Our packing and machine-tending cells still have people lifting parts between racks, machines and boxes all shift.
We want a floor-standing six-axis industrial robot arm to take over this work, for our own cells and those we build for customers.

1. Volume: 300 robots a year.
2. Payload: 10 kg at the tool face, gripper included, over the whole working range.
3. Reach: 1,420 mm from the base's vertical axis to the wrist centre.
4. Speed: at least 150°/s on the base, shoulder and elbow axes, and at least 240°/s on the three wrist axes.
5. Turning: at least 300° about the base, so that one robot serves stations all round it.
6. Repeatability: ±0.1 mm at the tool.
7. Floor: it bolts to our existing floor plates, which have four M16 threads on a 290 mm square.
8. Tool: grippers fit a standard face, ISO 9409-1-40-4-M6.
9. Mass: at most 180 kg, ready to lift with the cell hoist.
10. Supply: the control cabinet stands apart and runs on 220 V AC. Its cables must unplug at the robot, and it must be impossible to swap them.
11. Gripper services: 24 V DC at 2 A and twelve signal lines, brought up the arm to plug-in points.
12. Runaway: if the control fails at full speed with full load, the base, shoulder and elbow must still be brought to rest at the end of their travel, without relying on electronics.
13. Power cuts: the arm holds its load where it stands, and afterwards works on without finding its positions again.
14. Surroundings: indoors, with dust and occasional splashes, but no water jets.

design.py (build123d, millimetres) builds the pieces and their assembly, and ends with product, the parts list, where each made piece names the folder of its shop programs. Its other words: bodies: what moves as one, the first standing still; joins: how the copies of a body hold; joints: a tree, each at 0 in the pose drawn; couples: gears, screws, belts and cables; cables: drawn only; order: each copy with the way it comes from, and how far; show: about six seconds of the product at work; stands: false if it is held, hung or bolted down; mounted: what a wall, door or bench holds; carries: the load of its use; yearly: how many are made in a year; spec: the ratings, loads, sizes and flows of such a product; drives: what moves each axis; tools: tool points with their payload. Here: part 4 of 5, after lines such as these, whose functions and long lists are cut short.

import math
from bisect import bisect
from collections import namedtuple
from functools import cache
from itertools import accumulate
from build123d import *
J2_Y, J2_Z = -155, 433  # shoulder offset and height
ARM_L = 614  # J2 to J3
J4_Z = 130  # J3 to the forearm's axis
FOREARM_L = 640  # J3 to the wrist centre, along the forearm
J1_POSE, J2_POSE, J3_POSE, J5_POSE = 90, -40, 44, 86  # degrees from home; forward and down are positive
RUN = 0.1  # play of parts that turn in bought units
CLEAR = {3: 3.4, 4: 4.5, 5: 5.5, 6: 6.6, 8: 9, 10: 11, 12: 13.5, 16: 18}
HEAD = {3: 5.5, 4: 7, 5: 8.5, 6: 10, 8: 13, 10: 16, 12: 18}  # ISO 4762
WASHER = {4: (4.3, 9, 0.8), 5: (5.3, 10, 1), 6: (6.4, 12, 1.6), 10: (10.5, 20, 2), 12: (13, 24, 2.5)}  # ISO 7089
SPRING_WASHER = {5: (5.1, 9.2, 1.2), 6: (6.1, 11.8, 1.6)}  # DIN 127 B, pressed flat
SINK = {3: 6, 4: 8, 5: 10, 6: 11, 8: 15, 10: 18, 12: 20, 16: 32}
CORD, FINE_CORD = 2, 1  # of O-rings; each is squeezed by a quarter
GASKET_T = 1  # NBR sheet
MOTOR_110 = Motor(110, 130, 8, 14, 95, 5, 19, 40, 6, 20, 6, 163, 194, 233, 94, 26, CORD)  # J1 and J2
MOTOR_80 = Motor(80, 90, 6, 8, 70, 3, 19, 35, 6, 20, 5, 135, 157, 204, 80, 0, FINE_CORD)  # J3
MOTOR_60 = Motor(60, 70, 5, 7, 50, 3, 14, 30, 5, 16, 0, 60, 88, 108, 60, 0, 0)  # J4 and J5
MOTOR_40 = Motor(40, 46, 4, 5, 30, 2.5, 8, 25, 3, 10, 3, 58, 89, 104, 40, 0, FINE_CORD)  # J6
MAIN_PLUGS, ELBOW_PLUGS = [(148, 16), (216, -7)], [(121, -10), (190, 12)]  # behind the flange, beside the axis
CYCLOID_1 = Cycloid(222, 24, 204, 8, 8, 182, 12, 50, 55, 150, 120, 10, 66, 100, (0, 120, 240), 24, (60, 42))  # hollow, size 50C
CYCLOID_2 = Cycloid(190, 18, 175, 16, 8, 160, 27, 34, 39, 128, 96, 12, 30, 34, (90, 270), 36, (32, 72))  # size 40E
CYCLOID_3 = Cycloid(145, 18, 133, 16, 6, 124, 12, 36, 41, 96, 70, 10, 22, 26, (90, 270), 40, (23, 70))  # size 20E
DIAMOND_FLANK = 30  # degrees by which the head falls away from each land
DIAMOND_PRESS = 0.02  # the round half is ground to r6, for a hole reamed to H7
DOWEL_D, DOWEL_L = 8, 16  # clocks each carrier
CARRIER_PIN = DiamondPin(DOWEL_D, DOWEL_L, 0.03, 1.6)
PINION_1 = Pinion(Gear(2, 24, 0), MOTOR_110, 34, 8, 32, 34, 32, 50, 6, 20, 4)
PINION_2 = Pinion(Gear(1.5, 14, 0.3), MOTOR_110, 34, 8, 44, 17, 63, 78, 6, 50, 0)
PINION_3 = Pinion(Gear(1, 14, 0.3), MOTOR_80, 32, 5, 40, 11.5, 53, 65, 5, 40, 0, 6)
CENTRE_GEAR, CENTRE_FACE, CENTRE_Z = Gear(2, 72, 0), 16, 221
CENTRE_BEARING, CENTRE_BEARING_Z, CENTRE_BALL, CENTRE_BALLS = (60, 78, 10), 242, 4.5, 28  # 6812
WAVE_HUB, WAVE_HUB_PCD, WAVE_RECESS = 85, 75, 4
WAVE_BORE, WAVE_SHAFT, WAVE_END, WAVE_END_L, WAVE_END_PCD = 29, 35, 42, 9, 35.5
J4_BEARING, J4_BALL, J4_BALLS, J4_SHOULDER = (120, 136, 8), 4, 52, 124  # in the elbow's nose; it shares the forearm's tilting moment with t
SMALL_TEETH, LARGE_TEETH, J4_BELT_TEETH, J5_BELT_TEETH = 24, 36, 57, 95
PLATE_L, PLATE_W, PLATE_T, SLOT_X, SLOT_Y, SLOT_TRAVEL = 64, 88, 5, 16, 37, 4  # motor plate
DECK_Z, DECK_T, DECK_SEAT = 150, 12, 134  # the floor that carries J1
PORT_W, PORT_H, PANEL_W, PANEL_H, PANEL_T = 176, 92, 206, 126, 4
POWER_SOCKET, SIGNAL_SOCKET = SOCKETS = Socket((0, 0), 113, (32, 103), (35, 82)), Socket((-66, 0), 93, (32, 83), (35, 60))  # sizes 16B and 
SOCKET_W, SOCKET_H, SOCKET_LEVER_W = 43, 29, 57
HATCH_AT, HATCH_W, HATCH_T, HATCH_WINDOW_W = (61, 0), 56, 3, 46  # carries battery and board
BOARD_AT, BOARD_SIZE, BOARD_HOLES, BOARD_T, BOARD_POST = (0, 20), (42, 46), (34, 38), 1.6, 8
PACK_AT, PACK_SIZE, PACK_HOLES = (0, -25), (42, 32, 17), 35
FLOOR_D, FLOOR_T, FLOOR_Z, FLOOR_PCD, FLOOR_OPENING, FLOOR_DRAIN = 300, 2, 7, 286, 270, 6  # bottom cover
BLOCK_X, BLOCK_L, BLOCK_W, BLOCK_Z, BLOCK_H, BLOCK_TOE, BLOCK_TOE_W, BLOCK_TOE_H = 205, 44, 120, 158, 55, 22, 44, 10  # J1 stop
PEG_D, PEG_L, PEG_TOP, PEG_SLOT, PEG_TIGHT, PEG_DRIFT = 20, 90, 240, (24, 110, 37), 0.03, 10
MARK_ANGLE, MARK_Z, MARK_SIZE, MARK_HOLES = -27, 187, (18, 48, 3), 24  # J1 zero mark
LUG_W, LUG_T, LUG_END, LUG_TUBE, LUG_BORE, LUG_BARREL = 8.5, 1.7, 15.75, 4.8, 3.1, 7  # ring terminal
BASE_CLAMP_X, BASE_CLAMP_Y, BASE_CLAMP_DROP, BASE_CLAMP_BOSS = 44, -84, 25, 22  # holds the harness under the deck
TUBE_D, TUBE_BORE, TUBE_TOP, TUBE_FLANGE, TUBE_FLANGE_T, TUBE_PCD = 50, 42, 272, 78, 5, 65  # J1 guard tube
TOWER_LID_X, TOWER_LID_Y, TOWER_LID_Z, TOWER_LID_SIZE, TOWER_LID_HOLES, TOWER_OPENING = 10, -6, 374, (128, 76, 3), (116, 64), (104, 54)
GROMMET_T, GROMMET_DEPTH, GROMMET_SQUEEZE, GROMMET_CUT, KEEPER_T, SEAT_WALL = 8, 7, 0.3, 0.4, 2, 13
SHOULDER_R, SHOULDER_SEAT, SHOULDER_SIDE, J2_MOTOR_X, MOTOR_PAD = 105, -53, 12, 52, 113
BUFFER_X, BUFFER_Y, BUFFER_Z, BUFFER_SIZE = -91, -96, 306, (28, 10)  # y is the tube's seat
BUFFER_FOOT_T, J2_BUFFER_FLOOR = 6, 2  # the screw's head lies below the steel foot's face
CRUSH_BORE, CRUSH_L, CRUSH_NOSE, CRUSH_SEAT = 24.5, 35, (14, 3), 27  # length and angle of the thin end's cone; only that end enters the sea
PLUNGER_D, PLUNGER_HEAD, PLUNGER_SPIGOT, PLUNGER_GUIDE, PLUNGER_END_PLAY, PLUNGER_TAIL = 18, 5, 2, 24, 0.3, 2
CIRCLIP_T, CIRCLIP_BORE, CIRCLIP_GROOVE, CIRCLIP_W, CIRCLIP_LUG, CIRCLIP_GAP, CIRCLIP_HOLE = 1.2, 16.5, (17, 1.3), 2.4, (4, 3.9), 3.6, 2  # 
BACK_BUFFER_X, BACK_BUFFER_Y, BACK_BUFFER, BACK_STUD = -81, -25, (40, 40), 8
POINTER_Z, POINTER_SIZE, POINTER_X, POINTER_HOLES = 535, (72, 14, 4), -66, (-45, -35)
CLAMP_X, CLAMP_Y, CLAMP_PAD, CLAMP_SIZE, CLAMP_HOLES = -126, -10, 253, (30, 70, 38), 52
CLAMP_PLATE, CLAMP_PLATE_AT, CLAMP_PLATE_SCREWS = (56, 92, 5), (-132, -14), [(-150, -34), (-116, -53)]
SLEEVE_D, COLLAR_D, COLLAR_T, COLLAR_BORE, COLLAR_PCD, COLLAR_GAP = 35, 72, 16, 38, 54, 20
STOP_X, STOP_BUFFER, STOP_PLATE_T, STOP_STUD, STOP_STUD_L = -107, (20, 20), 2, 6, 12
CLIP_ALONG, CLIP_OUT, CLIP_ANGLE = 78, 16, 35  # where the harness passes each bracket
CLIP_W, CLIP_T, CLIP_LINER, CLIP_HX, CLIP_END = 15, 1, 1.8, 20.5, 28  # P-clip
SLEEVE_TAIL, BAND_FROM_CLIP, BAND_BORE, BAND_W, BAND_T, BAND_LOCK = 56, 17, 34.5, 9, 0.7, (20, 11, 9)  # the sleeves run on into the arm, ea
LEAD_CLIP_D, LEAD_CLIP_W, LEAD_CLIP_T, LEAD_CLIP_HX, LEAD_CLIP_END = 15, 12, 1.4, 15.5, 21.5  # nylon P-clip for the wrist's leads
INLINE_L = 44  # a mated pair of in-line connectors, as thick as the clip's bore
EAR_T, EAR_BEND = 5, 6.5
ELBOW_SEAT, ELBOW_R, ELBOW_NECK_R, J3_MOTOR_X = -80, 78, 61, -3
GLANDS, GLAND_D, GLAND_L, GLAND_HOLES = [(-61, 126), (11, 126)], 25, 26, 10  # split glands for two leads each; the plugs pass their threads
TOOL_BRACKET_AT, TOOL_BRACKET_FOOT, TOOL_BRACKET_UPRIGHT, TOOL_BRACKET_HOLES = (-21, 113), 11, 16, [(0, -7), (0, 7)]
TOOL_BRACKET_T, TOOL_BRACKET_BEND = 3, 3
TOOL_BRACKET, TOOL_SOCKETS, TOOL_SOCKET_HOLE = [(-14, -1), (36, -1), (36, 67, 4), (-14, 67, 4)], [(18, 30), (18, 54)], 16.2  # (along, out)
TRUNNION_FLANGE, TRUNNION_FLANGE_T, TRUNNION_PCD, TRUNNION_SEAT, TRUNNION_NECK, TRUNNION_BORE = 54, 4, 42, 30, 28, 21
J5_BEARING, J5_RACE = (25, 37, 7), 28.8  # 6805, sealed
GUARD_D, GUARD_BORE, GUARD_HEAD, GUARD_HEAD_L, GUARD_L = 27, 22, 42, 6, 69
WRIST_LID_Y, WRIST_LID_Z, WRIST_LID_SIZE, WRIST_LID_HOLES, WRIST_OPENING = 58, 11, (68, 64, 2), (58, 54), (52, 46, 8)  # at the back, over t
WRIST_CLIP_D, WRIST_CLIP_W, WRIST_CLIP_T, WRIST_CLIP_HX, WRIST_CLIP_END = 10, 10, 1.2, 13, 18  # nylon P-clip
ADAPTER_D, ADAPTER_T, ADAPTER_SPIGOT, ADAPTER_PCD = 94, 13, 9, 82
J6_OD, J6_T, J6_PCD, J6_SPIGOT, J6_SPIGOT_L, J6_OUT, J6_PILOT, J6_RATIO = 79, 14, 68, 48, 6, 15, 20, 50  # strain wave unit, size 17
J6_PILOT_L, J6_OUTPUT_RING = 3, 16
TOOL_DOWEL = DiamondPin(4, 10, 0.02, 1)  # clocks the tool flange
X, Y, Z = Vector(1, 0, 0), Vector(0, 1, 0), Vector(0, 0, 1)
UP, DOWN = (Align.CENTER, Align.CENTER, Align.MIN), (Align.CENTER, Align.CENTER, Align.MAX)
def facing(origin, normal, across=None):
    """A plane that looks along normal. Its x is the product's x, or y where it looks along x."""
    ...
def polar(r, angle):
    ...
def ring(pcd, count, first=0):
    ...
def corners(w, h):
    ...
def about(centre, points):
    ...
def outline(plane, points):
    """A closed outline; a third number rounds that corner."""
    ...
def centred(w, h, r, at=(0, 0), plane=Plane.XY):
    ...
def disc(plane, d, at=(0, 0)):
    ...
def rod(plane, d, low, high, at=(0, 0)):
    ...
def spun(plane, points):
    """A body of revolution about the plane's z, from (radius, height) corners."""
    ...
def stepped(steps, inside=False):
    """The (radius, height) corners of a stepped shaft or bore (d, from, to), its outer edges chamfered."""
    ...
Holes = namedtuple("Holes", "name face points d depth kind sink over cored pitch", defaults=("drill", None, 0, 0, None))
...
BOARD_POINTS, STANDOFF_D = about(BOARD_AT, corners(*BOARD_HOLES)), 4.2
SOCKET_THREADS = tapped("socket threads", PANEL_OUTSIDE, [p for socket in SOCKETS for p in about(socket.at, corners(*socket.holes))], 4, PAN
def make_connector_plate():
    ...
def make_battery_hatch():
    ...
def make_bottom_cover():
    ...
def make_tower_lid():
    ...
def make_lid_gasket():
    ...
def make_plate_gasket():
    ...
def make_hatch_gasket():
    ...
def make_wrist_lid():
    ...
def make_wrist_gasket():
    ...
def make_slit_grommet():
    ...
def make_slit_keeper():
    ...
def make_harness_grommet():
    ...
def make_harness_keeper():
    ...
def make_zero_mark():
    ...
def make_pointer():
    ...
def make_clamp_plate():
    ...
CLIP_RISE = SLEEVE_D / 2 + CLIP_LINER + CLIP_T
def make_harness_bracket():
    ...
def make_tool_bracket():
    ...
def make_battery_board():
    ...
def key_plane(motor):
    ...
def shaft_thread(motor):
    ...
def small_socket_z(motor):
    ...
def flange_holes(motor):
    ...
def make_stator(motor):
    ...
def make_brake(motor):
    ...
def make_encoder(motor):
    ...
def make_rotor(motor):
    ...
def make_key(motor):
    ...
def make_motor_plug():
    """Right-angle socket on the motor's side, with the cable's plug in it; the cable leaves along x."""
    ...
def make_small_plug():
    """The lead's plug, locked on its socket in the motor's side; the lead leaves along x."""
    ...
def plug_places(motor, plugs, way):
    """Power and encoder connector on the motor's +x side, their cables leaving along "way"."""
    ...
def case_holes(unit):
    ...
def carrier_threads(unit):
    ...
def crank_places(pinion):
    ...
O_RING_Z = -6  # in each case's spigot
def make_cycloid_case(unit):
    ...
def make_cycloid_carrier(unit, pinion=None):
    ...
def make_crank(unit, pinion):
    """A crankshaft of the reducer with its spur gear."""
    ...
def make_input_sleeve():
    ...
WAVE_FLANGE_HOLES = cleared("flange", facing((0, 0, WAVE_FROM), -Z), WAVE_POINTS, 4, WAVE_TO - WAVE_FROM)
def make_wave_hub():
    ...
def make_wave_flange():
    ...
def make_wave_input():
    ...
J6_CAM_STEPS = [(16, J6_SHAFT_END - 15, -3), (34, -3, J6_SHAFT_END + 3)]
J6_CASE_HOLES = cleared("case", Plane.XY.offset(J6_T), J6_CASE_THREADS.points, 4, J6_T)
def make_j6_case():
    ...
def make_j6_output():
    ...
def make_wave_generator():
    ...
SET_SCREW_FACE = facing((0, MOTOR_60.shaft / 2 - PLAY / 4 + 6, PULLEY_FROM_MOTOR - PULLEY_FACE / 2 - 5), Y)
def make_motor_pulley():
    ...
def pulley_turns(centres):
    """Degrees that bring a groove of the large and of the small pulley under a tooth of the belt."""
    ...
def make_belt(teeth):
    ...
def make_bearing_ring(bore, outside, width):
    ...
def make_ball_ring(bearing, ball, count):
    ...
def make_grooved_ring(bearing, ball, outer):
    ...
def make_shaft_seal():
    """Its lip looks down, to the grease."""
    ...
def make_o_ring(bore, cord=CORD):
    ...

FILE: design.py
# ---------------------------------------------------------------- bought: fittings and fasteners

def hexagon(plane, across, height, mode=Mode.ADD):
    with BuildSketch(plane, mode=Mode.PRIVATE) as shape:
        RegularPolygon(across / 2, 6, major_radius=False)
    extrude(shape.sketch, amount=height, mode=mode)


BUTTON = {3: (5.7, 1.65), 4: (7.6, 2.2), 5: (9.5, 2.75), 6: (10.5, 3.3)}  # ISO 7380
HEX_KEY = {3: 2.5, 4: 3, 5: 4, 6: 5, 8: 6, 10: 8, 12: 10}


@cache
def make_screw(standard, d, length):
    tip = min(0.12 * d, 0.6)
    shank = [(0, -length), (d / 2 - tip, -length), (d / 2, tip - length), (d / 2, 0)]
    with BuildPart() as screw:
        if standard == "ISO4762":
            add(spun(Plane.XY, [*shank, (HEAD[d] / 2, 0), (HEAD[d] / 2, 0.9 * d), (0.45 * HEAD[d], d), (0, d)]))
            hexagon(Plane.XY.offset(0.45 * d), HEX_KEY[d], d, Mode.SUBTRACT)
        elif standard == "ISO7380":
            wide, high = BUTTON[d]
            add(spun(Plane.XY, [*shank, (wide / 2, 0), (wide / 2, 0.15 * high), (0.45 * wide, 0.4 * high), (0.22 * wide, high), (0, high)]))
            hexagon(Plane.XY.offset(0.4 * high), 0.6 * d, d, Mode.SUBTRACT)
        else:
            add(spun(Plane.XY, [*shank, (0, 0)]))
            hexagon(Plane.XY.offset(-0.55 * d), d / 2, d, Mode.SUBTRACT)
    return screw.part


@cache
def make_sleeve(bore, outside, length):
    with BuildPart() as sleeve:
        Cylinder(outside / 2, length, align=UP)
        Cylinder(bore / 2, length, align=UP, mode=Mode.SUBTRACT)
    return sleeve.part


@cache
def make_nut(d, across, height):
    with BuildPart() as nut:
        hexagon(Plane.XY, across, height)
        Cylinder(d / 2, height, align=UP, mode=Mode.SUBTRACT)
    return nut.part


@cache
def make_dowel(d, length):
    return spun(Plane.XY, [(0, 0), (0.4 * d, 0), (d / 2, d / 10), (d / 2, length - d / 10), (0.4 * d, length), (0, length)])


@cache
def make_diamond_pin(pin):
    """The head is the upper half. Its lands look along y, and it leaves room along x."""
    r, slope = (pin.d - pin.play) / 2, math.tan(math.radians(DIAMOND_FLANK))
    apex = math.sqrt(r ** 2 - (pin.land / 2) ** 2) + pin.land / 2 / slope
    with BuildSketch() as head:
        Circle(r)
        Polygon((apex * slope, 0), (0, apex), (-apex * slope, 0), (0, -apex), align=None, mode=Mode.INTERSECT)
    with BuildPart() as body:
        add(make_dowel(pin.d + DIAMOND_PRESS, pin.length))
        with BuildSketch(Plane.XY.offset(pin.length / 2)):
            Circle(pin.d)
            add(head.sketch, mode=Mode.SUBTRACT)
        extrude(amount=pin.length / 2, mode=Mode.SUBTRACT)
    return body.part


def make_buffer(d, length):
    return spun(Plane.XY, [(SINK[6] / 2, BUFFER_FOOT_T), (d / 2, BUFFER_FOOT_T), (d / 2, length, 2), (SINK[6] / 2, length)])


def make_buffer_foot(d, floor):
    """The steel foot to which the ring is bonded, and which the screw clamps."""
    return spun(Plane.XY, [(CLEAR[6] / 2, 0), (d / 2, 0), (d / 2, BUFFER_FOOT_T), (SINK[6] / 2, BUFFER_FOOT_T), (SINK[6] / 2, floor), (CLEAR[6] / 2, floor)])


def make_circlip():
    """DIN 471 at its free size, which grips the groove's floor; the gap looks along -y."""
    r, (lug_w, lug_h), hanging = CIRCLIP_BORE / 2, CIRCLIP_LUG, (Align.CENTER, Align.MAX)
    across = (CIRCLIP_GAP + lug_w) / 2
    down = math.sqrt((r + lug_h - CIRCLIP_HOLE) ** 2 - across ** 2)
    with BuildPart() as clip:
        with BuildSketch() as flat:
            with Locations((0, 0.2 * CIRCLIP_W)):
                Circle(r + 0.8 * CIRCLIP_W)
            Rectangle(CIRCLIP_GAP + 2 * lug_w, 2 * r, align=hanging)
            Circle(r + lug_h, mode=Mode.INTERSECT)
            Circle(r, mode=Mode.SUBTRACT)
            Rectangle(CIRCLIP_GAP, 2 * r, align=hanging, mode=Mode.SUBTRACT)
            fillet(flat.vertices(), 0.15 * CIRCLIP_W)
            with Locations((-across, -down), (across, -down)):
                Circle(CIRCLIP_HOLE / 2, mode=Mode.SUBTRACT)
        extrude(amount=CIRCLIP_T)
    return clip.part


@cache
def make_stop_pad(d, length):
    return spun(Plane.XY, [(0, STOP_PLATE_T), (d / 2, STOP_PLATE_T), (d / 2, length, 2), (0, length)])


@cache
def make_stop_stud(d, stud):
    """The steel foot to which the solid pad is bonded."""
    r = stud / 2
    return spun(Plane.XY, [(0, -STOP_STUD_L), (r - 0.6, -STOP_STUD_L), (r, 0.6 - STOP_STUD_L), (r, 0), (d / 2, 0), (d / 2, STOP_PLATE_T), (0, STOP_PLATE_T)])


@cache
def make_spring_washer(d):
    bore, outside, thickness = SPRING_WASHER[d]
    with BuildPart() as washer:
        add(make_sleeve(bore, outside, thickness))
        with Locations(Location((outside / 2, 0, thickness / 2), (30, 0, 0))):
            Box(outside, 0.3, 4 * thickness, mode=Mode.SUBTRACT)
    return washer.part


@cache
def make_lug():
    """Ring terminal: its palm lies on z = 0, and the wire leaves along x."""
    tube = Plane.YZ.offset(LUG_END - LUG_BARREL)
    with BuildPart() as lug:
        extrude(outline(Plane.XY, [(-LUG_W / 2, -LUG_W / 2, 4), (LUG_W / 2, -LUG_W / 2), (LUG_END - 4, 0), (LUG_W / 2, LUG_W / 2), (-LUG_W / 2, LUG_W / 2, 4)]), amount=LUG_T)
        extrude(disc(tube, LUG_TUBE, (0, LUG_TUBE / 2 + 0.1)), amount=LUG_BARREL)
        extrude(disc(tube.offset(1), LUG_BORE, (0, LUG_TUBE / 2 + 0.1)), amount=LUG_BARREL, mode=Mode.SUBTRACT)
        Cylinder(WASHER[5][0] / 2, LUG_T, align=UP, mode=Mode.SUBTRACT)
    return lug.part


@cache
def make_gland():
    """Body, nut and insert come apart in halves, and close round two leads that have their plugs on."""
    r = GLAND_D / 2
    with BuildPart() as gland:
        add(spun(Plane.XY, [(0, -9), (r, -9), (r, 8), (r + 2, 8), (r + 2, GLAND_L - 5), (r - 1, GLAND_L), (0, GLAND_L)]))
        hexagon(Plane.XY, GLAND_D + 4, 5)
        machine([Holes("leads", Plane.XY.offset(GLAND_L), ring(GLAND_HOLES, 2, 90), 6.5, GLAND_L + 9)])
    return gland.part


@cache
def make_tool_socket():
    """It goes in from behind, with its lead on; the nut is in front."""
    return spun(Plane.XY, [(0, -12), (8, -12), (8, -2), (10, -2), (10, 0), (8, 0), (8, 7), (6, 7), (6, -2), (4.2, -2), (4.2, 6), (0, 6)])


@cache
def make_inline_connector():
    """Socket and plug, mated, along y."""
    d, end = LEAD_CLIP_D, INLINE_L / 2
    return spun(Plane.XZ, [(0, -end), *stepped([(d - 3, -end, 5 - end), (d, 5 - end, 8), (d - 2.5, 8, 9.5), (d, 9.5, end - 5), (d - 3, end - 5, end)]), (0, end)])


SOCKET_FLANGE, SOCKET_BACK, PACK_EAR = 4, 14, 2


def make_base_socket(socket):
    """Bulkhead housing with its insert and two stirrup levers; its length lies along y."""
    w, length = SOCKET_W, socket.length
    with BuildPart() as housing:
        extrude(centred(w, length, 4), amount=SOCKET_FLANGE)
        extrude(centred(w, length - 20, 5), amount=SOCKET_H)
        extrude(centred(w - 6, length - 26, 3, plane=Plane.XY.offset(10)), amount=SOCKET_H, mode=Mode.SUBTRACT)
        with Locations((0, 0, -SOCKET_BACK)):
            Box(socket.cut[0] - 3, socket.cut[1] - 3, SOCKET_BACK + SOCKET_H - 6, align=UP)
        for way in (-1, 1):
            with BuildSketch(Plane.XY.offset(14)):
                with Locations((0, way * (length / 2 - 12))):
                    RectangleRounded(w + 5, 34, 3)
                with Locations((0, way * (length / 2 - 16))):
                    Rectangle(w - 0.4, 34, mode=Mode.SUBTRACT)
            extrude(amount=10)
            for side in (-1, 1):
                add(rod(Plane.YZ, 7, *sorted((side * (w / 2 - 1), side * SOCKET_LEVER_W / 2)), (way * (length / 2 - 24), 19)))
        machine([cleared("flange", Plane.XY.offset(SOCKET_FLANGE), corners(*socket.holes), 4, SOCKET_FLANGE)])
    return housing.part


def make_battery_pack():
    with BuildPart() as pack:
        extrude(centred(*PACK_SIZE[:2], 3), amount=PACK_EAR)
        extrude(centred(PACK_HOLES - 7, PACK_SIZE[1], 3), amount=PACK_SIZE[2])
        machine([cleared("ears", Plane.XY.offset(PACK_EAR), ring(PACK_HOLES, 2), 3, PACK_EAR)])
    return pack.part


@cache
def make_clip_band(rise, w, t, hx, end, screw):
    """Its legs lie on z = 0 and point along x; the harness runs along y."""
    with BuildPart() as band:
        with BuildSketch(Plane.XZ):
            with Locations((0, rise)):
                Circle(rise)
            Rectangle(end, 2 * t, align=Align.MIN)
            with Locations((0, rise)):
                Circle(rise - t, mode=Mode.SUBTRACT)
        extrude(amount=w / 2, both=True)
        machine([Holes("screw", Plane.XY.offset(2 * t), [(hx, 0)], WASHER[screw][0], 2 * t)])
    return band.part


LEAD_CLIP_RISE, LEAD_CLIP_LEGS = LEAD_CLIP_D / 2 + LEAD_CLIP_T, 2 * LEAD_CLIP_T
HARNESS_CLIP, LEAD_CLIP = (CLIP_RISE, CLIP_W, CLIP_T, CLIP_HX, CLIP_END, 6), (LEAD_CLIP_RISE, LEAD_CLIP_W, LEAD_CLIP_T, LEAD_CLIP_HX, LEAD_CLIP_END, 5)
WRIST_CLIP_RISE = WRIST_CLIP_D / 2 + WRIST_CLIP_T
WRIST_CLIP = (WRIST_CLIP_RISE, WRIST_CLIP_W, WRIST_CLIP_T, WRIST_CLIP_HX, WRIST_CLIP_END, 4)


@cache
def make_hose_clamp():
    """Band and worm housing, about y, drawn tight on the sleeve."""
    with BuildPart() as clamp:
        add(rod(Plane.XZ, BAND_BORE + 2 * BAND_T, -BAND_W / 2, BAND_W / 2))
        with Locations((0, 0, BAND_BORE / 2 - 1)):
            Box(*BAND_LOCK, align=UP)
        fillet(clamp.faces().sort_by(Axis.Z)[-1].edges().filter_by(Axis.X), 4)
        hexagon(Plane.YZ.shift_origin((0, 0, BAND_BORE / 2 + 4)).offset(BAND_LOCK[0] / 2), 7, 5)
        add(rod(Plane.XZ, BAND_BORE, -BAND_W, BAND_W), mode=Mode.SUBTRACT)
    return clamp.part


@cache
def make_clip_liner():
    with BuildPart() as liner:
        add(rod(Plane.XZ, 2 * (CLIP_RISE - CLIP_T), -CLIP_W / 2 - 1, CLIP_W / 2 + 1, (0, CLIP_RISE)))
        add(rod(Plane.XZ, SLEEVE_D, -CLIP_W, CLIP_W, (0, CLIP_RISE)), mode=Mode.SUBTRACT)
    return liner.part


# ---------------------------------------------------------------- places

BASE = TURRET = Location()
ARM = Pos(0, J2_Y, J2_Z) * Rot(J2_POSE, 0, 0)
ELBOW = ARM * Pos(0, 0, ARM_L) * Rot(J3_POSE, 0, 0)
FOREARM = ELBOW * Pos(0, -FOREARM_L, J4_Z)
WRIST = FOREARM * Rot(J5_POSE - 90, 0, 0)
OVER = Rot(180, 0, 0)

CASES = [J1_UNIT.location, J2_UNIT.location, ELBOW * J3_UNIT.location]
CARRIERS = [CASES[0], *(ARM * flipped(face).offset(-unit.output).location for face, unit in ((ARM_FACE2, CYCLOID_2), (ARM_FACE3, CYCLOID_3)))]
CRANKS = [[carrier * at for at in crank_places(pinion)] for carrier, pinion in zip(CARRIERS[1:], (PINION_2, PINION_3))]
CENTRE = Pos(0, 0, CENTRE_Z)
PLATES = [ELBOW * J4_MOTOR.location, FOREARM * J5_MOTOR.location]
BELTS = [at * Pos(-centres, 0, PULLEY_FROM_MOTOR) for at, centres in zip(PLATES, (J4_CENTRES, J5_CENTRES))]
HUBS = [ELBOW * J4_UNIT.location, FOREARM * J5_UNIT.location]
FLANGES = [HUBS[0], WRIST * J5_UNIT.location]
INPUTS = [HUBS[0] * Rot(0, 0, pulley_turns(J4_CENTRES)[0]), HUBS[1] * Rot(0, 0, -pulley_turns(J5_CENTRES)[0])]
PULLEYS = [at * Pos(0, 0, -WAVE_END_L) * OVER for at in INPUTS]
ADAPTER = WRIST * RING_FACE.location
J6_UNIT = ADAPTER * Pos(0, 0, ADAPTER_T)
TOOL = J6_UNIT * Pos(0, 0, J6_OUT)
STATORS = [J1_MOTOR_FACE.location * OVER, J2_MOTOR_FACE.location * OVER * Rot(0, 0, 90), ELBOW * J3_MOTOR_FACE.location * OVER * Rot(0, 0, 180),
           PLATES[0] * Rot(0, 0, 180), PLATES[1], ADAPTER * Pos(0, 0, -ADAPTER_SPIGOT) * Rot(0, 0, -90)]
ROTORS = [STATORS[0] * Rot(0, 0, 180 / PINION_1.gear.teeth), ARM * facing((J2_MOTOR_X, 0, 0), -X).location, ARM * facing((J3_MOTOR_X, 0, ARM_L), -X).location,
          *(at * Rot(0, 0, pulley_turns(centres)[1]) for at, centres in zip(PLATES, (J4_CENTRES, J5_CENTRES))), ADAPTER * Pos(0, 0, -ADAPTER_SPIGOT)]
PLUGS = [stator * at for stator, motor, plugs, way in zip(STATORS, (MOTOR_110, MOTOR_110, MOTOR_80), (MAIN_PLUGS, MAIN_PLUGS, ELBOW_PLUGS), (Z, Z, Y)) for at in plug_places(motor, plugs, way)]
PANEL, TOWER_LID = PANEL_FACE.offset(GASKET_T).location, TOWER_LID_THREADS.face.offset(GASKET_T).location
HATCH = PANEL * Pos(*HATCH_AT, PANEL_T + GASKET_T)
BOARD, PACK = HATCH * Pos(*BOARD_AT, HATCH_T - BOARD_POST) * OVER, HATCH * Pos(PACK_AT) * OVER
BLOCK = Pos(BLOCK_X, 0, BLOCK_Z)
CLAMP_TOP = CLAMP_PLATE[2] + 2 * CLAMP_SIZE[2]
BASE_CLAMP_Z, BASE_CLAMP_END = DECK_SEAT - BASE_CLAMP_DROP - CLAMP_SIZE[2], BASE_CLAMP_DROP + 2 * CLAMP_SIZE[2]
CLAMPS = [at * side for at in (Pos(CLAMP_X, CLAMP_Y, CLAMP_Z), Pos(BASE_CLAMP_X, BASE_CLAMP_Y, BASE_CLAMP_Z) * OVER) for side in (Location(), OVER)]
LUGS = [*spots(INNER_EARTH_THREAD), ARM * ARM_EARTH_THREAD.face.location]
COLLAR = facing((CLAMP_X - CLAMP_SIZE[0] / 2 - COLLAR_GAP, CLAMP_Y, CLAMP_Z), -X).location
ENTRY_HALVES = [ELBOW * ENTRY_FACE.location * Rot(0, 0, turn) for turn in (0, 180)]
PLUNGER = PLUNGER_BORE.face.offset(CRUSH_L + PLUNGER_HEAD).location * OVER
J2_BUFFERS, J3_BUFFERS = [PLUNGER * BUFFER_THREAD.face.location, BACK_BUFFER_THREAD.face.location], [ARM * holes.face.location for holes in STOP_THREADS]
BRACKETS = [ARM * face.location for face in PAD_FACES]
CLIPS = [at * Plane((CLIP_RISE, CLIP_ALONG, CLIP_OUT), (0, *polar(1, 180 - CLIP_ANGLE)), -X).location for at in BRACKETS]
BANDS = [at * Plane((0, *about((CLIP_ALONG, CLIP_OUT), [polar(-BAND_FROM_CLIP, 90 - CLIP_ANGLE)])[0]), (0, *polar(1, 180 - CLIP_ANGLE)), -X).location for at in BRACKETS]
TOOL_BRACKET_PLACE = ELBOW * TOOL_BRACKET_THREADS.face.location
TOOL_SOCKET_PLACES = [TOOL_BRACKET_PLACE * Plane.YZ.offset(TOOL_BRACKET_UPRIGHT).location * Pos(at) for at in TOOL_SOCKETS]
COVERS = [FOREARM * LEFT_COVER.location, FOREARM * RIGHT_COVER.location]
SUPPORT, LID, J5_BEARING_PLACE = FOREARM * SUPPORT_FACE.location, ELBOW * LID_FACE.location, WRIST * BODY_RIGHT.offset(-J5_BEARING[2]).location
SUPPORT_PINS = [SUPPORT * facing((*at, -SUPPORT_DOWEL[1] / 2), Z, Vector(SUPPORT_DOWELS[1]) - Vector(SUPPORT_DOWELS[0])).location for at in SUPPORT_DOWELS]

J4_BEARING_PLACE, WRIST_LID = FOREARM * JOURNAL_FACE.location, WRIST * WRIST_LID_THREADS.face.location
# Two clips back to back in the elbow, and one in the forearm
HANGING = Pos(0, 0, LEAD_CLIP_LEGS) * OVER
LEAD_SCREW_SEATS = [ELBOW * ELBOW_POST_THREAD.face.location, FOREARM * FORK_POST_THREAD.face.location]
LEAD_CLIPS = [LEAD_SCREW_SEATS[k] * Pos(-LEAD_CLIP_HX, 0) * way for k, way in ((0, HANGING), (0, Pos(0, 0, LEAD_CLIP_LEGS)), (1, Location()))]
IN_LEAD_CLIPS = [at * Pos(0, 0, LEAD_CLIP_RISE) for at in LEAD_CLIPS]


def on(frame, holes, lift=0):
    return [frame * at for at in spots(holes, lift)]


def in_step(frame, cord=CORD):
    """The middle of an O-ring that lies in its step under this face."""
    return frame * Pos(0, 0, -0.375 * cord)


def dowel_place(frame, face, unit):
    """Its x points away from the carrier's axis."""
    radius, angle = unit.dowel
    return frame * face.location * Rot(0, 0, angle) * Pos(radius, 0, -DOWEL_L / 2)


YELLOW, BLACK_STEEL, ZINC = "#f5a81c paint", "blackened steel", "zinc steel"
Screws = namedtuple("Screws", "body d length places finish standard", defaults=(BLACK_STEEL, "ISO4762"))
# Screws into reducers and gears are class 12.9, and the washers under them 300 HV. All but the covers' and the earth screws go in with thread locker;
# the earth screws have spring washers. The elbow cover and the two wrist covers are bedded on liquid gasket.
SCREWS = {
    "J1 carrier screw": Screws("base", 10, 30, on(BASE, J1_CARRIER_HOLES)),
    "Guard tube screw": Screws("base", 5, 12, on(BASE, TUBE_THREADS, TUBE_FLANGE_T)),
    "Bottom cover screw": Screws("base", 4, 8, on(BASE, FLOOR_THREADS, FLOOR_T), ZINC, "ISO7380"),
    "Connector plate screw": Screws("base", 5, 12, on(BASE, PANEL_THREADS, GASKET_T + PANEL_T)[:len(PANEL_SCREWS)], ZINC),
    "Battery hatch screw": Screws("base", 5, 16, [HATCH * Pos(*at, HATCH_T) for at in HATCH_SCREWS], ZINC),
    "Socket screw": Screws("base", 4, 8, on(PANEL, SOCKET_THREADS, SOCKET_FLANGE), ZINC),
    "Board screw": Screws("base", 3, 6, [BOARD * Pos(*at, BOARD_T) for at in corners(*BOARD_HOLES)], ZINC, "ISO7380"),
    "Battery screw": Screws("base", 3, 5, [PACK * Pos(*at, PACK_EAR) for at in ring(PACK_HOLES, 2)], ZINC),
    "Stop block screw": Screws("base", 8, 20, on(BLOCK, BLOCK_HOLES), YELLOW),
    "Zero mark screw": Screws("base", 5, 10, on(BASE, MARK_THREADS, MARK_SIZE[2]), YELLOW, "ISO7380"),
    "Earth screw": Screws("base", 6, 12, on(BASE, EARTH_THREAD, WASHER[6][2] + SPRING_WASHER[6][2]), ZINC, "ISO7380"),
    "Rating plate screw": Screws("base", 3, 4, on(BASE, RATING_PLATE_THREADS), YELLOW, "ISO7380"),
    "Base lug screw": Screws("base", 5, 10, [LUGS[0] * Pos(0, 0, LUG_T + SPRING_WASHER[5][2])], ZINC),
    "Base clamp screw": Screws("base", 6, 110, on(BASE, BASE_CLAMP_THREADS, BASE_CLAMP_END + WASHER[6][2])),
    "J1 case screw": Screws("turret", 8, 35, on(CASES[0], case_holes(CYCLOID_1))),
    "J2 case screw": Screws("turret", 8, 30, on(CASES[1], case_holes(CYCLOID_2)), YELLOW),
    "J1 motor screw": Screws("turret", 8, 25, on(STATORS[0], flange_holes(MOTOR_110)), ZINC),
    "J2 motor screw": Screws("turret", 8, 25, on(STATORS[1], flange_holes(MOTOR_110)), ZINC),
    "J2 buffer screw": Screws("turret", 6, 12, on(PLUNGER, BUFFER_THREAD, J2_BUFFER_FLOOR), ZINC, "ISO7380"),
    "Tower lid screw": Screws("turret", 4, 10, on(TURRET, TOWER_LID_THREADS, GASKET_T + TOWER_LID_SIZE[2]), ZINC, "ISO7380"),
    "Slit keeper screw": Screws("turret", 3, 8, on(TURRET, SLIT_THREADS, KEEPER_T), BLACK_STEEL, "ISO7380"),
    "Harness keeper screw": Screws("turret", 4, 8, on(TURRET, EXIT_THREADS, KEEPER_T), ZINC, "ISO7380"),
    "Pointer screw": Screws("turret", 4, 10, on(TURRET, POINTER_THREADS, POINTER_SIZE[2]), YELLOW),
    "Clamp screw": Screws("turret", 6, 90, on(TURRET, CLAMP_THREADS, CLAMP_TOP + WASHER[6][2])[:2]),
    "Clamp plate screw": Screws("turret", 6, 12, on(TURRET, CLAMP_THREADS, CLAMP_PLATE[2])[2:], ZINC, "ISO7380"),
    "Turret collar screw": Screws("turret", 5, 50, on(COLLAR, COLLAR_HOLES)),
    "Centre gear screw": Screws("J1 input", 5, 16, on(CENTRE, CENTRE_HOLES)),
    "J1 pinion screw": Screws("J1 rotor", PINION_1.screw, PINION_1.screw_l, [ROTORS[0] * Pos(0, 0, PINION_1.end - PINION_1.sunk)]),
    "J2 input gear screw": Screws("J2 rotor", PINION_2.screw, PINION_2.screw_l, [ROTORS[1] * Pos(0, 0, PINION_2.end)]),
    "J3 input gear screw": Screws("J3 rotor", PINION_3.screw, PINION_3.screw_l, [ROTORS[2] * Pos(0, 0, PINION_3.end)]),
    "J2 carrier screw": Screws("lower arm", 12, 35, on(ARM, J2_CARRIER_HOLES, WASHER[12][2])),
    "J3 carrier screw": Screws("lower arm", 10, 30, on(ARM, J3_CARRIER_HOLES, WASHER[10][2])),
    "Arm lug screw": Screws("lower arm", 5, 12, [LUGS[1] * Pos(0, 0, LUG_T + SPRING_WASHER[5][2])], ZINC),
    "Harness bracket screw": Screws("lower arm", 6, 14, [at for holes in PAD_THREADS for at in on(ARM, holes, EAR_T)]),
    "Clip screw": Screws("lower arm", 6, 12, [at * Pos(CLIP_HX, 0, -EAR_T) * OVER for at in CLIPS], ZINC),
    "J3 case screw": Screws("elbow", 6, 30, on(CASES[2], case_holes(CYCLOID_3)), YELLOW),
    "J3 motor screw": Screws("elbow", 6, 20, on(STATORS[2], flange_holes(MOTOR_80))),
    "J4 hub screw": Screws("elbow", 4, 16, on(ELBOW, J4_HUB_HOLES)),
    "J4 motor screw": Screws("elbow", 5, 12, on(STATORS[3], flange_holes(MOTOR_60))),
    "J4 plate screw": Screws("elbow", 5, 14, on(ELBOW, J4_PLATE_THREADS, PLATE_T + WASHER[5][2])),
    "Elbow collar screw": Screws("elbow", 5, 25, [at for half in ENTRY_HALVES for at in on(half, ENTRY_HALF_HOLE)], ZINC),
    "Entry clamp screw": Screws("elbow", 4, 20, [at for half in ENTRY_HALVES for at in on(half, ENTRY_CROSS_HOLE)], ZINC),
    "Elbow clip screw": Screws("elbow", 5, 14, [LEAD_SCREW_SEATS[0] * Pos(0, 0, 2 * LEAD_CLIP_LEGS)], ZINC),
    "Tool bracket screw": Screws("elbow", 5, 12, on(ELBOW, TOOL_BRACKET_THREADS, TOOL_BRACKET_T)),
    "Elbow cover screw": Screws("elbow", 4, 16, on(LID, LID_CUTS[1]), ZINC),
    "J4 pulley screw": Screws("J4 input", 3, 16, on(PULLEYS[0], PULLEY_HOLES)),
    "J5 pulley screw": Screws("J5 input", 3, 16, on(PULLEYS[1], PULLEY_HOLES)),
    "J4 set screw": Screws("J4 rotor", 4, 6, [ROTORS[3] * SET_SCREW_FACE.location], BLACK_STEEL, "ISO4026"),
    "J5 set screw": Screws("J5 rotor", 4, 6, [ROTORS[4] * SET_SCREW_FACE.location], BLACK_STEEL, "ISO4026"),
    "J4 flange screw": Screws("forearm", 4, 25, on(FLANGES[0], WAVE_FLANGE_HOLES)),
    "J5 hub screw": Screws("forearm", 4, 16, on(FOREARM, J5_HUB_HOLES)),
    "J5 motor screw": Screws("forearm", 5, 12, on(STATORS[4], flange_holes(MOTOR_60))),
    "J5 plate screw": Screws("forearm", 5, 14, on(FOREARM, J5_PLATE_THREADS, PLATE_T + WASHER[5][2])),
    "Support arm screw": Screws("forearm", 6, 16, on(SUPPORT, SUPPORT_HOLES)),
    "Trunnion screw": Screws("forearm", 4, 10, on(SUPPORT, TRUNNION_THREADS, TRUNNION_FLANGE_T)),
    "Forearm clip screw": Screws("forearm", 5, 10, [at * Pos(0, 0, LEAD_CLIP_LEGS) for at in LEAD_SCREW_SEATS[1:]], ZINC),
    "Left cover screw": Screws("forearm", 4, 16, on(COVERS[0], COVER_CUTS[1]), ZINC),
    "Right cover screw": Screws("forearm", 4, 16, on(COVERS[1], COVER_CUTS[1]), ZINC),
    "J5 flange screw": Screws("wrist", 4, 25, on(FLANGES[1], WAVE_FLANGE_HOLES), YELLOW),
    "Motor flange screw": Screws("wrist", 4, 16, on(ADAPTER, ADAPTER_HOLES)),
    "J6 motor screw": Screws("wrist", 4, 12, on(STATORS[5], flange_holes(MOTOR_40))),
    "J6 case screw": Screws("wrist", 4, 20, on(J6_UNIT, J6_CASE_HOLES), ZINC),
    "Wrist clip screw": Screws("wrist", 4, 10, on(WRIST, WRIST_CLIP_THREAD, 2 * WRIST_CLIP_T), ZINC),
    "Wrist lid screw": Screws("wrist", 3, 8, on(WRIST, WRIST_LID_THREADS, GASKET_T + WRIST_LID_SIZE[2]), ZINC, "ISO7380"),
    "Wave generator screw": Screws("J6 rotor", 3, 10, [J6_UNIT * Pos(0, 0, J6_CAM_STEPS[1][2])]),
    "Tool flange screw": Screws("flange", 3, 14, on(TOOL, TOOL_HOLES)),
}
GREASE_PLUGS = [*on(BASE, J1_INLET), *on(TURRET, J1_VENT), *on(TURRET, J2_INLET), *on(ELBOW, J3_INLET), *on(ARM, J2_VENT), *on(ARM, J3_VENT)]


def screws(name):
    kind = SCREWS[name]
    return [at * make_screw(kind.standard, kind.d, kind.length) for at in kind.places]


if __name__ == "__main__":
    assembly = Compound(children=[
        BASE * make_base(),  # Base-1
        TURRET * make_turret(),  # Turret-1
        ARM * make_lower_arm(),  # Lower arm-1
        ELBOW * make_elbow_housing(),  # Elbow housing-1
        LID * make_elbow_cover(),  # Elbow cover-1
        FOREARM * make_forearm(),  # Forearm-1
        SUPPORT * make_support_arm(),  # Support arm-1
        *[at * make_wrist_cover() for at in COVERS],  # Wrist cover
        WRIST * make_wrist_body(),  # Wrist body-1
        ADAPTER * make_motor_flange(),  # Motor flange-1
        TOOL * make_tool_flange(),  # Tool flange-1
        ROTORS[0] * make_j1_pinion(),  # J1 pinion-1
        ROTORS[1] * make_j2_input_gear(),  # J2 input gear-1
        ROTORS[2] * make_j3_input_gear(),  # J3 input gear-1
        CENTRE * make_centre_gear(),  # Centre gear-1
        Pos(0, 0, DECK_SEAT) * make_j1_guard_tube(),  # J1 guard tube-1
        Pos(0, 0, DECK_SEAT) * make_j1_tube_liner(),  # J1 tube liner-1
        FOREARM * ROOT_FACE.offset(-WAVE_RECESS - 0.5 - GUARD_HEAD_L).location * make_j4_guard_tube(),  # J4 guard tube-1
        COVERS[1] * OVER * make_trunnion(),  # Trunnion-1
        COVERS[1] * OVER * make_trunnion_liner(),  # Trunnion liner-1
        *[at * make_driven_pulley() for at in PULLEYS],  # Driven pulley
        *[at * make_motor_plate() for at in PLATES],  # Motor plate
        BLOCK * make_stop_block(),  # Stop block-1
        PANEL * make_connector_plate(),  # Connector plate-1
        HATCH * make_battery_hatch(),  # Battery hatch-1
        BOARD * make_battery_board(),  # Battery board-1
        FLOOR_THREADS.face.location * make_bottom_cover(),  # Bottom cover-1
        TOWER_LID * make_tower_lid(),  # Tower lid-1
        TOWER_LID_THREADS.face.location * make_lid_gasket(),  # Lid gasket-1
        PANEL_FACE.location * make_plate_gasket(),  # Plate gasket-1
        HATCH * Pos(0, 0, -GASKET_T) * make_hatch_gasket(),  # Hatch gasket-1
        SLIT_FACE.offset(-GROMMET_DEPTH).location * make_slit_grommet(),  # Slit grommet-1
        SLIT_FACE.location * make_slit_keeper(),  # Slit keeper-1
        EXIT_FACE.offset(-GROMMET_DEPTH).location * make_harness_grommet(),  # Harness grommet-1
        EXIT_FACE.location * make_harness_keeper(),  # Harness keeper-1
        WRIST_LID * make_wrist_gasket(),  # Wrist gasket-1
        WRIST_LID * Pos(0, 0, GASKET_T) * make_wrist_lid(),  # Wrist lid-1
        MARK_FACE.location * make_zero_mark(),  # Zero mark-1
        POINTER_THREADS.face.location * make_pointer(),  # Pointer-1
        CLAMP_THREADS.face.location * make_clamp_plate(),  # Clamp plate-1
        *[at * make_clamp_half() for at in CLAMPS],  # Clamp half
        COLLAR * make_sleeve_collar(),  # Sleeve collar-1
        *[at * make_entry_clamp_half() for at in ENTRY_HALVES],  # Entry clamp half
        *[at * make_harness_bracket() for at in BRACKETS],  # Harness bracket
        TOOL_BRACKET_PLACE * make_tool_bracket(),  # Tool bracket-1
        *[at * make_stator(MOTOR_110) for at in STATORS[:2]],  # Main motor stator
        *[at * make_brake(MOTOR_110) for at in STATORS[:2]],  # Main motor brake
        *[at * make_encoder(MOTOR_110) for at in STATORS[:2]],  # Main motor encoder
        *[at * make_rotor(MOTOR_110) for at in ROTORS[:2]],  # Main motor rotor
        *[at * make_motor_plug() for at in PLUGS[:4]],  # Main motor connector
        *[at * key_plane(MOTOR_110).location * make_key(MOTOR_110) for at in ROTORS[:2]],  # Main motor key
        STATORS[2] * make_stator(MOTOR_80),  # Elbow motor stator-1
        STATORS[2] * make_brake(MOTOR_80),  # Elbow motor brake-1
        STATORS[2] * make_encoder(MOTOR_80),  # Elbow motor encoder-1
        ROTORS[2] * make_rotor(MOTOR_80),  # Elbow motor rotor-1
        *[at * make_motor_plug() for at in PLUGS[4:]],  # Elbow motor connector
        ROTORS[2] * key_plane(MOTOR_80).location * make_key(MOTOR_80),  # Elbow motor key-1
        *[at * make_stator(MOTOR_60) for at in STATORS[3:5]],  # Wrist motor stator
        *[at * make_brake(MOTOR_60) for at in STATORS[3:5]],  # Wrist motor brake
        *[at * make_encoder(MOTOR_60) for at in STATORS[3:5]],  # Wrist motor encoder
        *[at * make_rotor(MOTOR_60) for at in ROTORS[3:5]],  # Wrist motor rotor
        *[at * key_plane(MOTOR_60).location * make_key(MOTOR_60) for at in ROTORS[3:5]],  # Wrist motor key
        STATORS[5] * make_stator(MOTOR_40),  # Flange motor stator-1
        STATORS[5] * make_brake(MOTOR_40),  # Flange motor brake-1
        STATORS[5] * make_encoder(MOTOR_40),  # Flange motor encoder-1
        ROTORS[5] * make_rotor(MOTOR_40),  # Flange motor rotor-1
        *[STATORS[5] * Pos(MOTOR_40.frame / 2, 0, z) * make_small_plug() for z in small_socket_z(MOTOR_40)],  # Flange motor connector
        ROTORS[5] * key_plane(MOTOR_40).location * make_key(MOTOR_40),  # Flange motor key-1
        CASES[0] * make_cycloid_case(CYCLOID_1),  # J1 reducer case-1
        CARRIERS[0] * make_cycloid_carrier(CYCLOID_1),  # J1 reducer carrier-1
        CASES[0] * make_input_sleeve(),  # J1 reducer input-1
        CASES[1] * make_cycloid_case(CYCLOID_2),  # J2 reducer case-1
        CARRIERS[1] * make_cycloid_carrier(CYCLOID_2, PINION_2),  # J2 reducer carrier-1
        *[at * make_crank(CYCLOID_2, PINION_2) for at in CRANKS[0]],  # J2 reducer crank
        CASES[2] * make_cycloid_case(CYCLOID_3),  # J3 reducer case-1
        CARRIERS[2] * make_cycloid_carrier(CYCLOID_3, PINION_3),  # J3 reducer carrier-1
        *[at * make_crank(CYCLOID_3, PINION_3) for at in CRANKS[1]],  # J3 reducer crank
        *[at * make_wave_hub() for at in HUBS],  # Wrist reducer hub
        *[at * make_wave_flange() for at in FLANGES],  # Wrist reducer flange

        *[at * make_wave_input() for at in INPUTS],  # Wrist reducer input
        J6_UNIT * make_j6_case(),  # J6 reducer case-1
        J6_UNIT * make_j6_output(),  # J6 reducer output-1
        J6_UNIT * make_wave_generator(),  # J6 wave generator-1
        *[at * make_motor_pulley() for at in ROTORS[3:5]],  # Motor pulley
        BELTS[0] * make_belt(J4_BELT_TEETH),  # J4 belt-1
        BELTS[1] * make_belt(J5_BELT_TEETH),  # J5 belt-1
        Pos(0, 0, CENTRE_BEARING_Z) * make_grooved_ring(CENTRE_BEARING, CENTRE_BALL, True),  # Centre bearing outer ring-1
        Pos(0, 0, CENTRE_BEARING_Z) * make_grooved_ring(CENTRE_BEARING, CENTRE_BALL, False),  # Centre bearing inner ring-1
        Pos(0, 0, CENTRE_BEARING_Z) * make_ball_ring(CENTRE_BEARING, CENTRE_BALL, CENTRE_BALLS),  # Centre bearing balls-1
        J4_BEARING_PLACE * make_grooved_ring(J4_BEARING, J4_BALL, True),  # J4 bearing outer ring-1
        J4_BEARING_PLACE * make_grooved_ring(J4_BEARING, J4_BALL, False),  # J4 bearing inner ring-1
        J4_BEARING_PLACE * make_ball_ring(J4_BEARING, J4_BALL, J4_BALLS),  # J4 bearing balls-1
        J5_BEARING_PLACE * make_bearing_ring(J5_RACE + RUN, *J5_BEARING[1:]),  # J5 bearing outer ring-1
        J5_BEARING_PLACE * make_bearing_ring(J5_BEARING[0], J5_RACE, J5_BEARING[2]),  # J5 bearing inner ring-1
        Pos(0, 0, SEAL_Z) * make_shaft_seal(),  # J1 shaft seal-1
        CASES[0] * Pos(0, 0, O_RING_Z) * make_o_ring(CYCLOID_1.body - 1.5 * CORD),  # J1 case O-ring-1
        CASES[1] * Pos(0, 0, O_RING_Z) * make_o_ring(CYCLOID_2.body - 1.5 * CORD),  # J2 case O-ring-1
        CASES[2] * Pos(0, 0, O_RING_Z) * make_o_ring(CYCLOID_3.body - 1.5 * CORD),  # J3 case O-ring-1
        *[in_step(at * OVER) * make_o_ring(MOTOR_110.spigot) for at in STATORS[:2]],  # Main motor O-ring
        in_step(STATORS[2] * OVER, FINE_CORD) * make_o_ring(MOTOR_80.spigot, FINE_CORD),  # Elbow motor O-ring-1
        in_step(STATORS[5] * OVER, FINE_CORD) * make_o_ring(MOTOR_40.spigot, FINE_CORD),  # Flange motor O-ring-1
        in_step(J6_UNIT, FINE_CORD) * make_o_ring(J6_SPIGOT, FINE_CORD),  # J6 case O-ring-1
        in_step(TOOL * Pos(0, 0, -J6_PILOT_L), FINE_CORD) * make_o_ring(J6_OUTPUT_RING, FINE_CORD),  # J6 output O-ring-1
        in_step(Pos(0, 0, DECK_Z)) * make_o_ring(CYCLOID_1.seal),  # J1 carrier O-ring-1
        in_step(ARM * ARM_FACE2.location) * make_o_ring(CYCLOID_2.seal),  # J2 carrier O-ring-1
        in_step(ARM * ARM_FACE3.location) * make_o_ring(CYCLOID_3.seal),  # J3 carrier O-ring-1
        in_step(UNDER_DECK.location) * make_o_ring(TUBE_D),  # Guard tube O-ring-1
        dowel_place(BASE, flipped(J1_UNIT.offset(CYCLOID_1.output)), CYCLOID_1) * make_diamond_pin(CARRIER_PIN),  # Carrier dowel-1
        dowel_place(ARM, ARM_FACE2, CYCLOID_2) * make_diamond_pin(CARRIER_PIN),  # Carrier dowel-2
        dowel_place(ARM, ARM_FACE3, CYCLOID_3) * make_diamond_pin(CARRIER_PIN),  # Carrier dowel-3
        SUPPORT_PINS[0] * make_dowel(*SUPPORT_DOWEL),  # Support arm dowel-1
        SUPPORT_PINS[1] * make_diamond_pin(SUPPORT_PIN),  # Support arm diamond pin-1
        TOOL * Pos(*TOOL_DOWEL_HOLE.points[0], -TOOL_DOWEL.length / 2) * make_diamond_pin(TOOL_DOWEL),  # Tool flange dowel-1
        Pos(BLOCK_X, 0, PEG_Z) * make_dowel(PEG_D, PEG_L),  # Stop peg-1
        J2_BUFFERS[0] * make_buffer(*BUFFER_SIZE),  # J2 buffer-1
        J2_BUFFERS[0] * make_buffer_foot(BUFFER_SIZE[0], J2_BUFFER_FLOOR),  # J2 buffer foot-1
        PLUNGER * make_buffer_plunger(),  # Buffer plunger-1
        PLUNGER * Pos(0, 0, PLUNGER_HEAD) * make_crush_tube(),  # Crush tube-1
        PLUNGER * Pos(0, 0, CIRCLIP_Z) * Rot(0, 0, -90) * make_circlip(),  # Plunger circlip-1
        J2_BUFFERS[1] * make_stop_pad(*BACK_BUFFER),  # J2 rear buffer-1
        J2_BUFFERS[1] * make_stop_stud(BACK_BUFFER[0], BACK_STUD),  # J2 rear buffer stud-1
        *[at * make_stop_pad(*STOP_BUFFER) for at in J3_BUFFERS],  # J3 buffer
        *[at * make_stop_stud(STOP_BUFFER[0], STOP_STUD) for at in J3_BUFFERS],  # J3 buffer stud
        *[at * make_screw("ISO4026", 10, 8) for at in GREASE_PLUGS],  # Grease plug
        PANEL * Pos(*POWER_SOCKET.at, PANEL_T) * make_base_socket(POWER_SOCKET),  # Power socket-1
        PANEL * Pos(*SIGNAL_SOCKET.at, PANEL_T) * make_base_socket(SIGNAL_SOCKET),  # Signal socket-1
        *[HATCH * Pos(*at, HATCH_T) * OVER * make_sleeve(3, STANDOFF_D, BOARD_POST) for at in BOARD_POINTS],  # Standoff
        PACK * make_battery_pack(),  # Battery pack-1
        IN_LEAD_CLIPS[0] * make_inline_connector(),  # Motor lead connector-1
        IN_LEAD_CLIPS[1] * make_inline_connector(),  # Encoder lead connector-1
        *[at * make_clip_band(*LEAD_CLIP) for at in LEAD_CLIPS],  # Lead clip
        WRIST * WRIST_CLIP_THREAD.face.location * make_clip_band(*WRIST_CLIP),  # Wrist clip-1
        *[at * make_gland() for at in on(ELBOW, GLAND_THREADS)],  # Cable gland
        *[at * make_tool_socket() for at in TOOL_SOCKET_PLACES],  # Tool socket
        *[at * Pos(0, 0, TOOL_BRACKET_T) * make_nut(16, 19, 3) for at in TOOL_SOCKET_PLACES],  # Tool socket nut
        *[at * make_clip_band(*HARNESS_CLIP) for at in CLIPS],  # P-clip band
        *[at * make_clip_liner() for at in CLIPS],  # P-clip liner
        *[at * make_hose_clamp() for at in BANDS],  # Hose clamp
        *[at * Pos(CLIP_HX, 0, 2 * CLIP_T) * Rot(0, 0, 30) * make_nut(6, 10, 3.2) for at in CLIPS],  # Clip nut
        *[COLLAR * Pos(*at, -COLLAR_GAP) * make_sleeve(5.3, 10, COLLAR_GAP) for at in COLLAR_POINTS],  # Collar spacer
        *[at * make_sleeve(*WASHER[6]) for at in on(TURRET, CLAMP_THREADS, CLAMP_TOP)[:2] + on(BASE, BASE_CLAMP_THREADS, BASE_CLAMP_END)],  # Clamp washer
        *[at * make_sleeve(*WASHER[6][:2], BASE_CLAMP_DROP) for at in on(BASE, BASE_CLAMP_THREADS)],  # Clamp spacer
        *[at * make_sleeve(*WASHER[12]) for at in on(ARM, J2_CARRIER_HOLES)],  # J2 carrier washer
        *[at * make_sleeve(*WASHER[10]) for at in on(ARM, J3_CARRIER_HOLES)],  # J3 carrier washer
        *[at * make_lug() for at in LUGS],  # Earth lug
        EARTH_THREAD.face.location * make_sleeve(*WASHER[6]),  # Earth washer-1
        on(BASE, EARTH_THREAD, WASHER[6][2])[0] * make_spring_washer(6),  # Earth spring washer-1
        *[at * Pos(0, 0, LUG_T) * make_spring_washer(5) for at in LUGS],  # Lug spring washer
        *[at * make_sleeve(*WASHER[5]) for at in on(ELBOW, J4_PLATE_THREADS, PLATE_T)],  # J4 plate washer
        *[at * make_sleeve(*WASHER[5]) for at in on(FOREARM, J5_PLATE_THREADS, PLATE_T)],  # J5 plate washer
        *screws("J1 carrier screw"),  # J1 carrier screw
        *screws("Guard tube screw"),  # Guard tube screw
        *screws("Bottom cover screw"),  # Bottom cover screw
        *screws("Connector plate screw"),  # Connector plate screw
        *screws("Battery hatch screw"),  # Battery hatch screw
        *screws("Socket screw"),  # Socket screw
        *screws("Board screw"),  # Board screw
        *screws("Battery screw"),  # Battery screw
        *screws("Stop block screw"),  # Stop block screw
        *screws("Zero mark screw"),  # Zero mark screw
        *screws("Earth screw"),  # Earth screw
        *screws("Rating plate screw"),  # Rating plate screw
        *screws("Base lug screw"),  # Base lug screw
        *screws("Base clamp screw"),  # Base clamp screw
        *screws("J1 case screw"),  # J1 case screw
        *screws("J2 case screw"),  # J2 case screw
        *screws("J1 motor screw"),  # J1 motor screw
        *screws("J2 motor screw"),  # J2 motor screw
        *screws("J2 buffer screw"),  # J2 buffer screw
        *screws("Tower lid screw"),  # Tower lid screw
        *screws("Slit keeper screw"),  # Slit keeper screw
        *screws("Harness keeper screw"),  # Harness keeper screw
        *screws("Pointer screw"),  # Pointer screw
        *screws("Clamp screw"),  # Clamp screw
        *screws("Clamp plate screw"),  # Clamp plate screw
        *screws("Turret collar screw"),  # Turret collar screw
        *screws("Centre gear screw"),  # Centre gear screw
        *screws("J1 pinion screw"),  # J1 pinion screw
        *screws("J2 input gear screw"),  # J2 input gear screw
        *screws("J3 input gear screw"),  # J3 input gear screw
        *screws("J2 carrier screw"),  # J2 carrier screw
        *screws("J3 carrier screw"),  # J3 carrier screw
        *screws("Arm lug screw"),  # Arm lug screw
        *screws("Harness bracket screw"),  # Harness bracket screw
        *screws("Clip screw"),  # Clip screw
        *screws("J3 case screw"),  # J3 case screw
        *screws("J3 motor screw"),  # J3 motor screw
        *screws("J4 hub screw"),  # J4 hub screw
        *screws("J4 motor screw"),  # J4 motor screw
        *screws("J4 plate screw"),  # J4 plate screw
        *screws("Elbow collar screw"),  # Elbow collar screw
        *screws("Entry clamp screw"),  # Entry clamp screw
        *screws("Elbow clip screw"),  # Elbow clip screw
        *screws("Tool bracket screw"),  # Tool bracket screw
        *screws("Elbow cover screw"),  # Elbow cover screw
        *screws("J4 pulley screw"),  # J4 pulley screw
        *screws("J5 pulley screw"),  # J5 pulley screw
        *screws("J4 set screw"),  # J4 set screw
        *screws("J5 set screw"),  # J5 set screw
        *screws("J4 flange screw"),  # J4 flange screw
        *screws("J5 hub screw"),  # J5 hub screw
        *screws("J5 motor screw"),  # J5 motor screw
        *screws("J5 plate screw"),  # J5 plate screw
        *screws("Support arm screw"),  # Support arm screw
        *screws("Trunnion screw"),  # Trunnion screw
        *screws("Forearm clip screw"),  # Forearm clip screw
        *screws("Left cover screw"),  # Left cover screw
        *screws("Right cover screw"),  # Right cover screw
        *screws("J5 flange screw"),  # J5 flange screw
        *screws("Motor flange screw"),  # Motor flange screw
        *screws("J6 motor screw"),  # J6 motor screw
        *screws("J6 case screw"),  # J6 case screw
        *screws("Wrist clip screw"),  # Wrist clip screw
        *screws("Wrist lid screw"),  # Wrist lid screw
        *screws("Wave generator screw"),  # Wave generator screw
        *screws("Tool flange screw"),  # Tool flange screw
    ])


# ---------------------------------------------------------------- parts list

IRON, CAST_ALUMINIUM, ALUMINIUM, TUBE_ALUMINIUM = "ductile iron", "aluminium A356", "aluminium 6061-T6", "aluminium 6063-T6"
GEAR_STEEL, SHEET, LIGHT_SHEET, ACETAL, RUBBER = "case-hardening steel 16MnCr5", "mild steel S235", "aluminium 5052-H32", "acetal (POM)", "rubber"
# The A356 castings are ordered in temper T6: the foundry solution-treats, quenches and ages them before they are milled.
MADE = {
    "Base": (IRON, YELLOW), "Turret": (IRON, YELLOW), "Lower arm": (CAST_ALUMINIUM, YELLOW),
    "Elbow housing": (CAST_ALUMINIUM, YELLOW), "Elbow cover": (CAST_ALUMINIUM, YELLOW), "Forearm": (CAST_ALUMINIUM, YELLOW),
    "Wrist cover": ("ABS", "#f5a81c plastic"), "Wrist body": (CAST_ALUMINIUM, YELLOW),
    "Support arm": (ALUMINIUM, YELLOW), "Motor flange": (ALUMINIUM, YELLOW), "Driven pulley": (ALUMINIUM, "aluminium"),
    "J1 pinion": (GEAR_STEEL, "steel"), "J2 input gear": (GEAR_STEEL, "steel"), "J3 input gear": (GEAR_STEEL, "steel"), "Centre gear": (GEAR_STEEL, "steel"),
    "Tool flange": ("steel C45", BLACK_STEEL), "Trunnion": ("steel C45", BLACK_STEEL), "J1 guard tube": ("steel C45", BLACK_STEEL),
    "Stop block": ("steel C45", YELLOW), "J1 tube liner": (ACETAL, "white plastic"),
    "J4 guard tube": (ACETAL, "white plastic"), "Sleeve collar": (ACETAL, "black plastic"), "Clamp half": (ACETAL, "black plastic"),
    "Motor plate": (SHEET, ZINC), "Connector plate": (SHEET, "black paint"), "Bottom cover": (SHEET, "black paint"), "Zero mark": (SHEET, YELLOW),
    "Pointer": (SHEET, "black paint"), "Clamp plate": (SHEET, "dark grey paint"), "Harness bracket": (SHEET, "black paint"), "Tool bracket": (SHEET, "black paint"),
    "Battery board": ("FR4", "green plastic"), "Battery hatch": (SHEET, "black paint"), "Tower lid": (SHEET, YELLOW), "Entry clamp half": (ACETAL, "black plastic"),
    **{name: (RUBBER, "black rubber") for name in ("Lid gasket", "Plate gasket", "Hatch gasket", "Slit grommet", "Harness grommet", "Wrist gasket")},
    "Slit keeper": (SHEET, "black paint"), "Harness keeper": (SHEET, YELLOW), "Wrist lid": (LIGHT_SHEET, YELLOW), "Trunnion liner": (ACETAL, "white plastic"),
    "Buffer plunger": ("alloy steel 42CrMo4", BLACK_STEEL), "Crush tube": (TUBE_ALUMINIUM, "black anodised aluminium"),
}


def bought(name, material, finish, grams, tapped_holes=None, **more):
    return {"bought": name, "material": material, "finish": finish, "grams": round(grams, 1), **({"threads": tapped_holes} if tapped_holes else {}), **more}


def male(d, pitch, length):
    return [{"male": True, "d": d, "pitch": pitch, "from": [0, 0, 0], "to": [0, 0, -length]}]


def servo(kind, motor, rating, grams, plugs=None):
    name = f"AC servo motor {motor.frame} mm, 220 V, {rating}, 3000 rpm rated, 5000 rpm at most, with shaft seal, two plug-in connectors, 24 V holding brake and absolute encoder"
    return {f"{kind} motor stator": bought(name, "aluminium and copper", "#15161a paint", 0.56 * grams),
            f"{kind} motor brake": bought(name, "steel", "#15161a paint", 0.16 * grams),
            f"{kind} motor encoder": bought(name, "aluminium", "#15161a paint", 0.06 * grams),
            f"{kind} motor rotor": bought(name, "steel", "steel", 0.22 * grams, threads(shaft_thread(motor)) if motor.tip else None),
            **({f"{kind} motor connector": bought(name, *plugs)} if plugs else {}),
            f"{kind} motor key": bought(f"parallel key DIN6885 A {motor.key} x {motor.key} x {motor.key_l}, steel C45", "steel C45", "steel", motor.key ** 2 * motor.key_l * 0.0073)}


def cycloidal(joint, unit, name, finish, case, carrier):
    return {f"{joint} reducer case": bought(name, "alloy steel", finish, case), f"{joint} reducer carrier": bought(name, "alloy steel", "dark grey steel", carrier, threads(carrier_threads(unit)))}


def diamond_pin(pin, grams):
    name = f"diamond locating pin, straight, hardened and ground, shank {pin.d} r6 x {pin.length / 2:g}, head {pin.d - pin.play:g} (0 / -0.01) x {pin.length / 2:g}, lands {pin.land} wide"
    return bought(name, "steel", "ground steel", grams)


def reducer_name(kind, unit):
    """The angles run clockwise, seen on the carrier's face."""
    return (f"cycloidal reducer {kind}, with output seal; carrier tapped {len(hub_points(unit))} x M{unit.hub_screw} on {unit.hub_pcd}, in threes {unit.step} deg apart "
            f"about {', '.join(map(str, unit.posts))} deg, and reamed {DOWEL_D} H7 at radius {unit.dowel[0]}, {unit.dowel[1]} deg clockwise")


REDUCER_1, REDUCER_2, REDUCER_3 = map(reducer_name, ("50C, hollow, 32.54 to 1, 490 N m", "40E, 121 to 1, 412 N m", "20E, 121 to 1, 167 N m"), (CYCLOID_1, CYCLOID_2, CYCLOID_3))
REDUCER_25, REDUCER_17 = "strain wave reducer, hollow hat unit 25, 50 to 1, 39 N m, bore 29", "strain wave reducer, housed cup unit 17, 50 to 1, 16 N m"
